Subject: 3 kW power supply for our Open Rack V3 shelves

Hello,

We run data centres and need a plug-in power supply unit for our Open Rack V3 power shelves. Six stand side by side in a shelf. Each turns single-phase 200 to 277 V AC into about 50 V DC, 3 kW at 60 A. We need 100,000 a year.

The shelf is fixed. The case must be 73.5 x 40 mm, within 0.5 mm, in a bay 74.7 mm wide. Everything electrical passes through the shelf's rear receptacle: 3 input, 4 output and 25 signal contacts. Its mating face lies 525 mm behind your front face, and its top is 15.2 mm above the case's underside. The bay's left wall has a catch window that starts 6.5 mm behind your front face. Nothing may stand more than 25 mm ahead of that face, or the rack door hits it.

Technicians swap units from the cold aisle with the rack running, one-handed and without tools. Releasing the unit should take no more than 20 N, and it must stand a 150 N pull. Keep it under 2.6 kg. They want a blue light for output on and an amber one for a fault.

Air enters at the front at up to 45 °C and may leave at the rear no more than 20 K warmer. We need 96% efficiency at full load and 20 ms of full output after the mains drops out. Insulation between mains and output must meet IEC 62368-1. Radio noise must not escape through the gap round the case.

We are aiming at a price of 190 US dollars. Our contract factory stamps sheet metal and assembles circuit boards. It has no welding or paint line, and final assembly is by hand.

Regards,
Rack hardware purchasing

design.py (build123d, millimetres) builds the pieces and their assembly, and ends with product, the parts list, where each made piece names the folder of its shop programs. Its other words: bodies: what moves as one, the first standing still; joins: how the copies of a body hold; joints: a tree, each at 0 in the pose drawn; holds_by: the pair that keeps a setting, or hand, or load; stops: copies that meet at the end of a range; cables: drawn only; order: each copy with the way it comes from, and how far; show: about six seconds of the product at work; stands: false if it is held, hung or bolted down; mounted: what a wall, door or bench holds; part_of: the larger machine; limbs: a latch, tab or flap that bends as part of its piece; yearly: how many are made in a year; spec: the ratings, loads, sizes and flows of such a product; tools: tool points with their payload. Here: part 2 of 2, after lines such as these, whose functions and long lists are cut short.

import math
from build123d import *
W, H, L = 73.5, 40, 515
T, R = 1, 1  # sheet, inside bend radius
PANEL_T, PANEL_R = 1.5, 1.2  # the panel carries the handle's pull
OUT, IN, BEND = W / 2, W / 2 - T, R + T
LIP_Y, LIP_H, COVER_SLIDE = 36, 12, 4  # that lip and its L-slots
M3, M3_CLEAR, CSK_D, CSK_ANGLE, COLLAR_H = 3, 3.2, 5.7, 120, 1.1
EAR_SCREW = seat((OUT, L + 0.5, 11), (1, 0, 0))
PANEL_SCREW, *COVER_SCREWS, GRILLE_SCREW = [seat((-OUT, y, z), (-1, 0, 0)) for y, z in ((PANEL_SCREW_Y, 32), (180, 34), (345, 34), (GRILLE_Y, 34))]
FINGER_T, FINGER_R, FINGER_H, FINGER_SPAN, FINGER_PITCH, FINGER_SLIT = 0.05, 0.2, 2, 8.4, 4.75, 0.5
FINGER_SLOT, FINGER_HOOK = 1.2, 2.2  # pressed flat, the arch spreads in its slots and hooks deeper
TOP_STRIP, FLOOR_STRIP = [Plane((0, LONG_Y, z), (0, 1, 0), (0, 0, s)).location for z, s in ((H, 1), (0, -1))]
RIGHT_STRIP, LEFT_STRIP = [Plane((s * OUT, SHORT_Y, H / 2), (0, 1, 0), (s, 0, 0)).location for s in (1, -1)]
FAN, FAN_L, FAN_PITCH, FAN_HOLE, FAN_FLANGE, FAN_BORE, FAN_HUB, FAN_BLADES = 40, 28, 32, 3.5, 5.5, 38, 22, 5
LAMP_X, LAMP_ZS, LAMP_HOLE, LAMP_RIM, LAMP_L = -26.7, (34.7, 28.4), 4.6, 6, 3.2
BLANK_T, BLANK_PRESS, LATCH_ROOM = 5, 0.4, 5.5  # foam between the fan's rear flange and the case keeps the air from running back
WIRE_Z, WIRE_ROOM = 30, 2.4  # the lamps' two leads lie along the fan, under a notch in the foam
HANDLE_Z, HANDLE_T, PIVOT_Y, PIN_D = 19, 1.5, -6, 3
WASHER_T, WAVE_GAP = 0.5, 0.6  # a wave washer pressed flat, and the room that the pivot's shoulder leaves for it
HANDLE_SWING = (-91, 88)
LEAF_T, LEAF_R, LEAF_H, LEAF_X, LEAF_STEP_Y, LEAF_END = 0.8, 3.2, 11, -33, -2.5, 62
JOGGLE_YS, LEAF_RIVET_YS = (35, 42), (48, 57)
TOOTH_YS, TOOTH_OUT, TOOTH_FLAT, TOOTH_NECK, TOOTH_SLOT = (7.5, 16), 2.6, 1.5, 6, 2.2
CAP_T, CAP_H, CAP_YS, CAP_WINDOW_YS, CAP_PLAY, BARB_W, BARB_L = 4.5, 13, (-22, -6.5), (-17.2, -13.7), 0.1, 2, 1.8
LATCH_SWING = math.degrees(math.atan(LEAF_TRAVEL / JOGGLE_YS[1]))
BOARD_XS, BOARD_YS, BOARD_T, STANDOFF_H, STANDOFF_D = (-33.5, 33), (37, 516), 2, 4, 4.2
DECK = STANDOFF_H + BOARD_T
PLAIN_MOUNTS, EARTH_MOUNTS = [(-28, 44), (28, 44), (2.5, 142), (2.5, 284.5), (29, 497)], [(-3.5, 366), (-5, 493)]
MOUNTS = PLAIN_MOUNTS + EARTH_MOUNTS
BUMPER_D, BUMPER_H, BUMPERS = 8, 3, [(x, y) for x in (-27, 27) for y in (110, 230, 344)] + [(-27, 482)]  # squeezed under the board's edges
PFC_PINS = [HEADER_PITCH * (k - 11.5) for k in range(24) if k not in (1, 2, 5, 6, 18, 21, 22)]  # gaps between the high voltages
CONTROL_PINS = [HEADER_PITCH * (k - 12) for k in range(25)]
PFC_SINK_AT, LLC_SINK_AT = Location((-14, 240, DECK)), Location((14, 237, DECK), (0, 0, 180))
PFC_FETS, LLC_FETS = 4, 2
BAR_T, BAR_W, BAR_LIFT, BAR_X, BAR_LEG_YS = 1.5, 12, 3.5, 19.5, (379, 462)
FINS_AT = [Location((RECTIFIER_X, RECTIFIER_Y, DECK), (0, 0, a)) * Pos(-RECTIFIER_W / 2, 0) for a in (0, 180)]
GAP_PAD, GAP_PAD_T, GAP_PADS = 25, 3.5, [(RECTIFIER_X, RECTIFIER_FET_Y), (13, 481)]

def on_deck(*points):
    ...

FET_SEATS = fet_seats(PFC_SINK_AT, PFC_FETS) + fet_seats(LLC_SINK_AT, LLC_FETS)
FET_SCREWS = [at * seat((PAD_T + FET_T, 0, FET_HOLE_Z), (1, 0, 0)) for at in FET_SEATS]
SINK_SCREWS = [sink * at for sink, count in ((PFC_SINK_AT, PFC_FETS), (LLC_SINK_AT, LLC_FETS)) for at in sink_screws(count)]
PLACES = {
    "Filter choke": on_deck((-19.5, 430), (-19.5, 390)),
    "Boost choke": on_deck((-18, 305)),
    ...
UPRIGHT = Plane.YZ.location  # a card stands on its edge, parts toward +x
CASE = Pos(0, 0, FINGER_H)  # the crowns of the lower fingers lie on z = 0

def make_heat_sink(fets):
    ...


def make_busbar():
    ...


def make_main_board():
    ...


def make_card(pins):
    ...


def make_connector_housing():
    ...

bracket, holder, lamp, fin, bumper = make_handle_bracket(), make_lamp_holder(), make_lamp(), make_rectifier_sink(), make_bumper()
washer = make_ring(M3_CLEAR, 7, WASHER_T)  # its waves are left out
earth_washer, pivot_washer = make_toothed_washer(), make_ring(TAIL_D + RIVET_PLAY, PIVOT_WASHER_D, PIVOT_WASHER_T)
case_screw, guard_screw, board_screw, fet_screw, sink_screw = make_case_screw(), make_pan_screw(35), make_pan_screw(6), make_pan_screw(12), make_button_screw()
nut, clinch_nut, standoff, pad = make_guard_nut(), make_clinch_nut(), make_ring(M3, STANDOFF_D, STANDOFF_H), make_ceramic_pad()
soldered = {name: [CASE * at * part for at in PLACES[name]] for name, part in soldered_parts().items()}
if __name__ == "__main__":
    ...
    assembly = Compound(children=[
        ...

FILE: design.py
        *[CASE * at * earth_washer for at in on_deck(*EARTH_MOUNTS)],  # Earth washer
        *[CASE * at * Pos(0, 0, WASHER_T) * board_screw for at in on_deck(*MOUNTS)],  # Board screw
        CASE * Pos(0, 0, STANDOFF_H) * make_main_board(),  # Main board-1
        CASE * PLACES["PFC header"][0] * UPRIGHT * make_card(PFC_PINS),  # PFC card-1
        *soldered["PFC header"],  # PFC header

        CASE * PLACES["Control header"][0] * UPRIGHT * make_card(CONTROL_PINS),  # Control card-1
        *soldered["Control header"],  # Control header
        CASE * PFC_SINK_AT * make_heat_sink(PFC_FETS),  # PFC heat sink-1
        CASE * LLC_SINK_AT * make_heat_sink(LLC_FETS),  # LLC heat sink-1
        *[CASE * at * Location((0, 0, -BOARD_T), (180, 0, 0)) * sink_screw for at in SINK_SCREWS],  # Sink screw
        *[CASE * at * pad for at in FET_SEATS],  # Ceramic pad
        *soldered["Power transistor"],  # Power transistor
        *[CASE * at * washer for at in FET_SCREWS],  # Transistor washer
        *[CASE * at * Pos(0, 0, WASHER_T) * fet_screw for at in FET_SCREWS],  # Transistor screw
        *soldered["Filter choke"],  # Filter choke
        *soldered["Bulk capacitor"],  # Bulk capacitor
        *soldered["Boost choke"],  # Boost choke
        *soldered["Resonant inductor"],  # Resonant inductor
        *soldered["Main transformer"],  # Main transformer
        *soldered["Bias transformer"],  # Bias transformer
        *soldered["Gate transformer"],  # Gate transformer
        *soldered["Current transformer"],  # Current transformer
        *soldered["Current transducer"],  # Current transducer
        *[CASE * at * fin for at in FINS_AT],  # Rectifier heat sink
        CASE * Pos(BAR_X, 0, DECK) * make_busbar(),  # Busbar-1
        CASE * PLACES["Connector contacts"][0] * make_connector_housing(),  # Connector housing-1
        *soldered["Connector contacts"],  # Connector contacts
    ])

# PRODUCT


def made(folder, material, finish, **more):
    return {"folder": folder, "material": material, "finish": finish, **more}


def bought(name, material, finish, grams, **more):
    return {"bought": name, "material": material, "finish": finish, "grams": grams, **more}


def thread(male, start, end):
    return [{"male": male, "d": M3, "pitch": 0.5, "from": [0, 0, start], "to": [0, 0, end]}]


def tapped(seats, start=T, end=2 * T + COLLAR_H):
    return [{"male": False, "d": M3, "pitch": 0.5, "from": list((at * Pos(0, 0, -start)).position), "to": list((at * Pos(0, 0, -end)).position)} for at in seats]


def copies(name, *numbers):
    """Name-1 to Name-n, or from the first number to the second."""
    return [f"{name}-{k}" for k in range(numbers[0] if numbers[1:] else 1, numbers[-1] + 1)]


def put(names, way, travel, **more):
    return {"put": [names] if isinstance(names, str) else names, "from": way, "travel": travel, **more}


def at_case(x, y, z):
    return [x, y, z + FINGER_H]


def hook_in(name, strip):
    """The rear hooks slide in at a slant, then the arch is pinched and the front ones snap."""
    toe = Plane(CASE * strip * Pos(FINGER_SPAN / 2, 0))
    return {"put": [name], "turn": {"at": list(toe.origin), "axis": list(toe.y_dir), "angle": 15}, "path": [list(toe.x_dir * -FINGER_SLOT), list(toe.z_dir * 10)]}


def sink_steps(sink, first, last, way):
    return [{"put": [sink]}, put(copies("Ceramic pad", first, last), way, 10), put(copies("Power transistor", first, last), way, 10),
            put(copies("Transistor washer", first, last), way, 10), put(copies("Transistor screw", first, last), way, 20)]


GALVANISED, STRONG, SPRINGY, GREEN = "galvanised steel DX51D", "structural steel S355", "stainless spring steel 301", "#8fce2e plastic"
FAN_NAME = "axial fan 40 x 40 x 28, 12 V 15 W 30 CFM 900 Pa, four wires"
PLUG_NAME = "right-angle blade connector for the Open Rack V3 shelf: 3 input, 4 output, 25 signal contacts"
ABOVE, BELOW, LEFT, RIGHT, AHEAD, BEHIND = [0, 0, 1], [0, 0, -1], [-1, 0, 0], [1, 0, 0], [0, -1, 0], [0, 1, 0]
HEAVY_PARTS = [*copies("Filter choke", 2), *copies("Bulk capacitor", 4), "Boost choke-1", "Resonant inductor-1", "Main transformer-1"]
HAND_PLACED = [*HEAVY_PARTS, "Bias transformer-1", "Gate transformer-1", "Current transformer-1", "Current transducer-1", "Busbar-1",
               *copies("Rectifier heat sink", 2)]
STRIP_WALLS = {"Long finger strip-1": "Cover-1", "Long finger strip-2": "Base-1", "Short finger strip-1": "Cover-1", "Short finger strip-2": "Base-1"}
FAN_SOCKET, LAMP_SOCKET = (-5, 41), (-18, 41)  # on the main board

product = {
    "name": "Open Rack V3 rectifier, 3 kW 50 V",
    "yearly": 100000,
    "pieces": {
        "Base": made("base", GALVANISED, "zinc steel", threads=tapped([EAR_SCREW])),
        "Cover": made("cover", GALVANISED, "zinc steel", threads=tapped(COVER_SCREWS)),
        "Front panel": made("front_panel", STRONG, "zinc steel"),
        "Rear grille": made("rear_grille", GALVANISED, "zinc steel", threads=tapped([GRILLE_SCREW])),
        "Long finger strip": made("long_finger_strip", SPRINGY, "stainless steel", flexible=True),
        "Short finger strip": made("short_finger_strip", SPRINGY, "stainless steel", flexible=True),
        "Latch": made("latch", SPRINGY, "stainless steel", flexible=True),
        "Thumb cap": made("thumb_cap", "PC-ABS V0", GREEN),
        "Bail": made("bail", STRONG, "zinc steel"),
        "Grip": made("grip", "PC-ABS V0", GREEN),
        "Handle bracket": made("handle_bracket", "steel DC01", "zinc steel"),
        "Liner": made("liner", "PC V0", "black plastic", flexible=True),
        "Roof liner": made("roof_liner", "PC V0", "black plastic", flexible=True),
        # The blanks are closed-cell polyurethane foam, UL 94 V0; the grade is left out
        "Left fan blank": made("left_fan_blank", "foam", "black rubber"),
        "Right fan blank": made("right_fan_blank", "foam", "black rubber"),
        "PFC heat sink": made("pfc_heat_sink", "aluminium 6063-T6", "aluminium"),
        "LLC heat sink": made("llc_heat_sink", "aluminium 6063-T6", "aluminium"),
        "Rectifier heat sink": made("rectifier_heat_sink", "copper", "tin"),
        "Busbar": made("busbar", "copper", "tin"),
        "Main board": made("main_board", "FR4", "green"),
        "PFC card": made("pfc_card", "FR4", "green"),
        "Control card": made("control_card", "FR4", "green"),
        "Case screw": bought("thin countersunk screw M3 x 4, 120 degrees, cross recess, locking patch", "zinc steel", "nickel", 0.25, threads=thread(True, -0.8, -4)),
        "Guard screw": {"bought": "ISO7045 M3x35", "finish": "nickel"},
        "Guard nut": {"bought": "ISO10511 M3"},
        "Board screw": {"bought": "ISO7045 M3x6"},
        "Board washer": {"bought": "DIN137 M3"},
        "Earth washer": bought("toothed lock washer DIN 6797 A M3, 3.2 x 6", "zinc steel", "zinc steel", 0.05),
        "Board bumper": bought("self-adhesive bumper 8 x 3, silicone V0", "silicone", "grey rubber", 0.15),
        "Thermal pad": bought("thermal gap pad 25 x 25 x 3.5, ultra-soft silicone V0, 3 W/mK, one face adhesive", "silicone", "grey rubber", 6),
        "Transistor screw": {"bought": "ISO7045 M3x12"},
        "Transistor washer": {"bought": "DIN137 M3"},
        "Sink screw": {"bought": "ISO7380 M3x8"},  # bought with a locking patch
        "Clinch nut": {"bought": "CLINCH M3"},
        "Standoff": {"bought": "STANDOFF M3x4"},
        "Wave washer": {"bought": "DIN137 M3"},
        "Pivot washer": bought("plain rivet washer 2.1 x 6.5 x 0.6", "zinc steel", "nickel", 0.14),
        "Grille rivet": bought("countersunk tubular rivet 2.5 x 3.5, as set", "zinc steel", "zinc steel", 0.08, set=True),
        "Latch rivet": bought("countersunk tubular rivet 2.5 x 3, as set", "zinc steel", "zinc steel", 0.07, set=True),
        "Bracket rivet": bought("tubular rivet 3 x 0.5 x 5, wide flange, as set", "zinc steel", "nickel", 0.2, set=True),
        "Pivot rivet": bought("semi-tubular shoulder rivet, shoulder 3 x 3.6, tail 2, flat head, as set", "zinc steel", "nickel", 0.3, set=True),
        "Fan frame": bought(FAN_NAME, "PBT-GF30 V0", "black plastic", 30),
        "Fan rotor": bought(FAN_NAME, "PBT-GF30 V0", "black plastic", 22),
        "Lamp holder": bought("snap-in panel clip for a 3 mm LED", "PA6 V0", "black plastic", 0.05, flexible=True),
        "Blue lamp": {"bought": "LED 3", "finish": "#27406e plastic"},
        "Amber lamp": {"bought": "LED 3", "finish": "#7a4a14 plastic"},
        "Connector housing": bought(PLUG_NAME, "PA6-GF30 V0", "black plastic", 14),
        "Connector contacts": bought(PLUG_NAME, "copper", "gold", 10),
        "PFC header": bought("right-angle pin header 2.54, 17 of 24 ways", "PBT-GF30 V0", "black plastic", 1.5),
        "Control header": bought("right-angle pin header 2.54, 25 ways", "PBT-GF30 V0", "black plastic", 1.8),
        "Power transistor": bought("silicon carbide cascode FET TO-247, 650 V 27 milliohm, 12 V gate, 6 W", "epoxy on copper", "black plastic", 6),
        "Ceramic pad": bought("alumina insulating pad for TO-247, 1.5 thick, greased", "alumina ceramic", "white", 3),
        "Filter choke": bought("common-mode choke 2 x 1.5 mH 20 A, 2 W", "copper on ferrite", "copper", 38),
        "Boost choke": bought("PFC choke 300 uH 20 A on powder cores, 14 W", "copper on powder core", "copper", 160),
        "Bulk capacitor": bought("electrolytic capacitor 680 uF 500 V, 30 x 60, lying", "aluminium in a sleeve", "#3a2320 plastic", 62),
        "Resonant inductor": bought("resonant inductor 7.3 uH 20 A, litz on ferrite, 5 W", "copper on ferrite", "#d9b623 plastic", 50),
        "Main transformer": bought("LLC transformer 3 kW 93 kHz, 13 : 3 : 3, magnetising 40 uH, reinforced insulation, loss 18 W", "copper on ferrite", "#d9b623 plastic", 190),
        "Bias transformer": bought("flyback transformer, two 12 V windings, reinforced insulation, loss 1 W", "copper on ferrite", "#d9b623 plastic", 12),

        "Gate transformer": bought("gate drive transformer 1 : 1 : 1, reinforced insulation, 0.1 W", "copper on ferrite", "#d9b623 plastic", 5),
        "Current transformer": bought("current transformer 1 : 200, 30 A, reinforced insulation, 0.3 W", "copper on ferrite", "#d9b623 plastic", 3),
        "Current transducer": bought("Hall current transducer 20 A, reads 40 A both ways, over-current output at 35 A, 3.3 V, 0.2 W", "PA6-GF30 V0", "blue plastic", 5),
    },
    "bodies": {"case": ["Base-1"], "handle": ["Bail-1", "Grip-1"], "rotor": ["Fan rotor-1"]},
    "joins": [
        ["Grip-1", "Bail-1", "overmould"], ["Thumb cap-1", "Latch-1", "snap"],
        ["Liner-1", "Base-1", "glue"], ["Roof liner-1", "Cover-1", "glue"],  # by transfer tape
        *[[name, "Liner-1", "glue"] for name in copies("Board bumper", len(BUMPERS))],
        *[[name, "Base-1", "glue"] for name in copies("Thermal pad", len(GAP_PADS))],
        ["Left fan blank-1", "Fan frame-1", "glue"], ["Right fan blank-1", "Fan frame-1", "glue"],  # by transfer tape
        ["Connector housing-1", "Main board-1", "press"],
        ["Blue lamp-1", "Lamp holder-1", "snap"], ["Amber lamp-1", "Lamp holder-2", "snap"],
        ["PFC header-1", "PFC card-1", "solder"], ["Control header-1", "Control card-1", "solder"],
        *[[strip, wall, "snap"] for strip, wall in STRIP_WALLS.items()],
        *[[name, "Front panel-1", "snap"] for name in copies("Lamp holder", 2)],
        *[[name, "Front panel-1", "press"] for name in copies("Clinch nut", 4)],  # nuts and standoffs clinch: the sheet flows into their grooves
        *[[name, "Base-1", "press"] for name in copies("Standoff", len(MOUNTS))],
        *[[name, "Main board-1", "solder"] for name in (*HAND_PLACED, *copies("Power transistor", 6), "PFC header-1", "Control header-1", "Connector contacts-1")],
        *[[name, "Main board-1", "glue"] for name in HEAVY_PARTS],  # bedded in silicone
    ],
    "joints": [
        {"name": "handle", "type": "hinge", "on": "case", "moves": "handle", "at": at_case(0, PIVOT_Y, HANDLE_Z), "axis": RIGHT,
         "range": HANDLE_SWING, "holds_by": ["Wave washer-1", "Bail-1"]},
        {"name": "fan", "type": "hinge", "on": "case", "moves": "rotor", "at": at_case(0, PANEL_T, H / 2), "axis": BEHIND},
    ],
    # The leaf bends along its whole free length, not at one root
    "limbs": [{"name": "latch", "of": "Latch-1", "box": [[-OUT - TOOTH_OUT - 1, CAP_YS[0], -LEAF_H], [LEAF_X + 1, JOGGLE_YS[1], LEAF_H]],
               "at": [LEAF_T / 2 - IN, JOGGLE_YS[1], 0], "axis": ABOVE, "range": [0, LATCH_SWING], "with": ["Thumb cap-1"]}],
    "stops": [{"joint": "latch", "at": LATCH_SWING, "between": ["latch", "Front panel-1"]}],
    "cables": [  # four cores to the fan, two to each lamp; their plugs are left out
        {"d": 2.4, "finish": "black rubber", "through": [["case", at_case(-9, PANEL_T + FAN_L, 20), BEHIND], ["case", at_case(*FAN_SOCKET, DECK + 6), BELOW]]},
        *[{"d": 1.8, "finish": "black rubber", "through": [
            ["case", at_case(LAMP_X, LAMP_L + 5, z), BEHIND],
            *[["case", at_case(-(FAN + WIRE_ROOM) / 2, PANEL_T + FAN_L - y, WIRE_Z + s * WIRE_ROOM / 2), BEHIND] for y in (BLANK_T, 0)],
            ["case", at_case(LAMP_SOCKET[0] + 1.5 * s, LAMP_SOCKET[1], DECK + 4.5), BELOW]]} for z, s in zip(LAMP_ZS, (1, -1))],
    ],
    "order": [
        {"put": ["Base-1"]},
        put(copies("Standoff", len(MOUNTS)), BELOW, 10),
        hook_in("Long finger strip-2", FLOOR_STRIP), hook_in("Short finger strip-2", LEFT_STRIP),
        put("Latch-1", RIGHT, 10), put(copies("Latch rivet", 2), LEFT, 10),
        put("Liner-1", ABOVE, 45), put(copies("Board bumper", len(BUMPERS)) + copies("Thermal pad", len(GAP_PADS)), ABOVE, 45),
        {"group": "power", "steps": [
            {"put": ["Main board-1"]},
            put(["Connector housing-1", "Connector contacts-1"], ABOVE, 20),
            {"group": "pfc", "steps": sink_steps("PFC heat sink-1", 1, 4, RIGHT)}, put("@pfc", ABOVE, 10),
            {"group": "llc", "steps": sink_steps("LLC heat sink-1", 5, 6, LEFT)}, put("@llc", ABOVE, 40),
            put(copies("Sink screw", 4), BELOW, 12),
            put(HAND_PLACED, ABOVE, 40),
            {"group": "pfc card", "steps": [{"put": ["PFC card-1"]}, put("PFC header-1", RIGHT, 10)]}, put("@pfc card", ABOVE, 40),
            {"group": "control card", "steps": [{"put": ["Control card-1"]}, put("Control header-1", RIGHT, 10)]}, put("@control card", ABOVE, 40)]},
        put("@power", ABOVE, 45), put(copies("Board washer", len(PLAIN_MOUNTS)) + copies("Earth washer", len(EARTH_MOUNTS)), ABOVE, 45),
        put(copies("Board screw", len(MOUNTS)), ABOVE, 45),
        {"group": "front", "steps": [
            {"put": ["Front panel-1"]},
            put("Clinch nut-1", BELOW, 5), put("Clinch nut-2", RIGHT, 5), put(copies("Clinch nut", 3, 4), ABOVE, 5),
            {"group": "handle", "steps": [
                {"put": ["Bail-1"]}, put("Grip-1", AHEAD, 10),  # the grip is moulded over the bail, not pushed on
                put("Handle bracket-1", RIGHT, 10), put("Handle bracket-2", LEFT, 10),
                put("Wave washer-1", LEFT, 5), put("Wave washer-2", RIGHT, 5), put("Pivot washer-1", LEFT, 5), put("Pivot washer-2", RIGHT, 5),
                put("Pivot rivet-1", RIGHT, 12), put("Pivot rivet-2", LEFT, 12)]},
            put("@handle", AHEAD, 10), put(copies("Bracket rivet", 2), AHEAD, 25),
            put("Lamp holder-1", AHEAD, 10), put("Lamp holder-2", AHEAD, 10), put(["Blue lamp-1", "Amber lamp-1"], BEHIND, 15),
            put(["Fan frame-1", "Fan rotor-1"], BEHIND, 15), put(copies("Guard screw", 4), AHEAD, 45), put(copies("Guard nut", 4), BEHIND, 10),
            put("Left fan blank-1", LEFT, 20), put("Right fan blank-1", RIGHT, 20)]},
        put("@front", AHEAD, 55), put(copies("Case screw", 2), BELOW, 10), put("Case screw-3", LEFT, 10),
        put("Thumb cap-1", AHEAD, 15),
        {"group": "lid", "steps": [
            {"put": ["Cover-1"]}, put("Roof liner-1", BELOW, 45), hook_in("Long finger strip-1", TOP_STRIP), hook_in("Short finger strip-1", RIGHT_STRIP),
            put("Rear grille-1", BEHIND, 25), put(copies("Grille rivet", 2), RIGHT, 10)]},
        {"put": ["@lid"], "path": [[0, COVER_SLIDE, 0], [0, 0, 45]]},
        put(copies("Case screw", 4, 6), LEFT, 10), put("Case screw-7", ABOVE, 10), put("Case screw-8", RIGHT, 10),
    ],
    "show": [
        {"light": True, "seconds": 0.5}, {"move": {"fan": 1800}, "seconds": 2, "steady": True},
        {"move": {"handle": 85}, "seconds": 1}, {"move": {"handle": 0}, "seconds": 1},
        {"move": {"latch": LATCH_SWING}, "seconds": 0.8}, {"move": {"latch": 0}, "seconds": 0.7},
    ],
    "stands": False, "mounted": ["Base-1"], "part_of": "Open Rack V3 power shelf",
    "spec": {
        "size": [W + 2 * FINGER_H, None, H + 2 * FINGER_H], "grams": 2230, "volts": 277, "watts": 3000,
        "mates": [["Fan frame-1", "fan 40"], ["Front panel-1", "fan 40 seat"]],
        "swap": {"pull": AHEAD, "grip": "Grip-1", "release": "latch", "tools": False},
        "air": {"in": AHEAD, "watts": 109, "rise": 18},
        "amps": {"Busbar-1": 67},  # 60 A and the rectifier's ripple
        "live": {"PFC heat sink-1": 440, "LLC heat sink-1": 440, "Busbar-1": 51, "Rectifier heat sink-1": 102, "Rectifier heat sink-2": 102},
        "loads": [{"on": "Grip-1", "newtons": 150, "way": AHEAD}],
    },
}
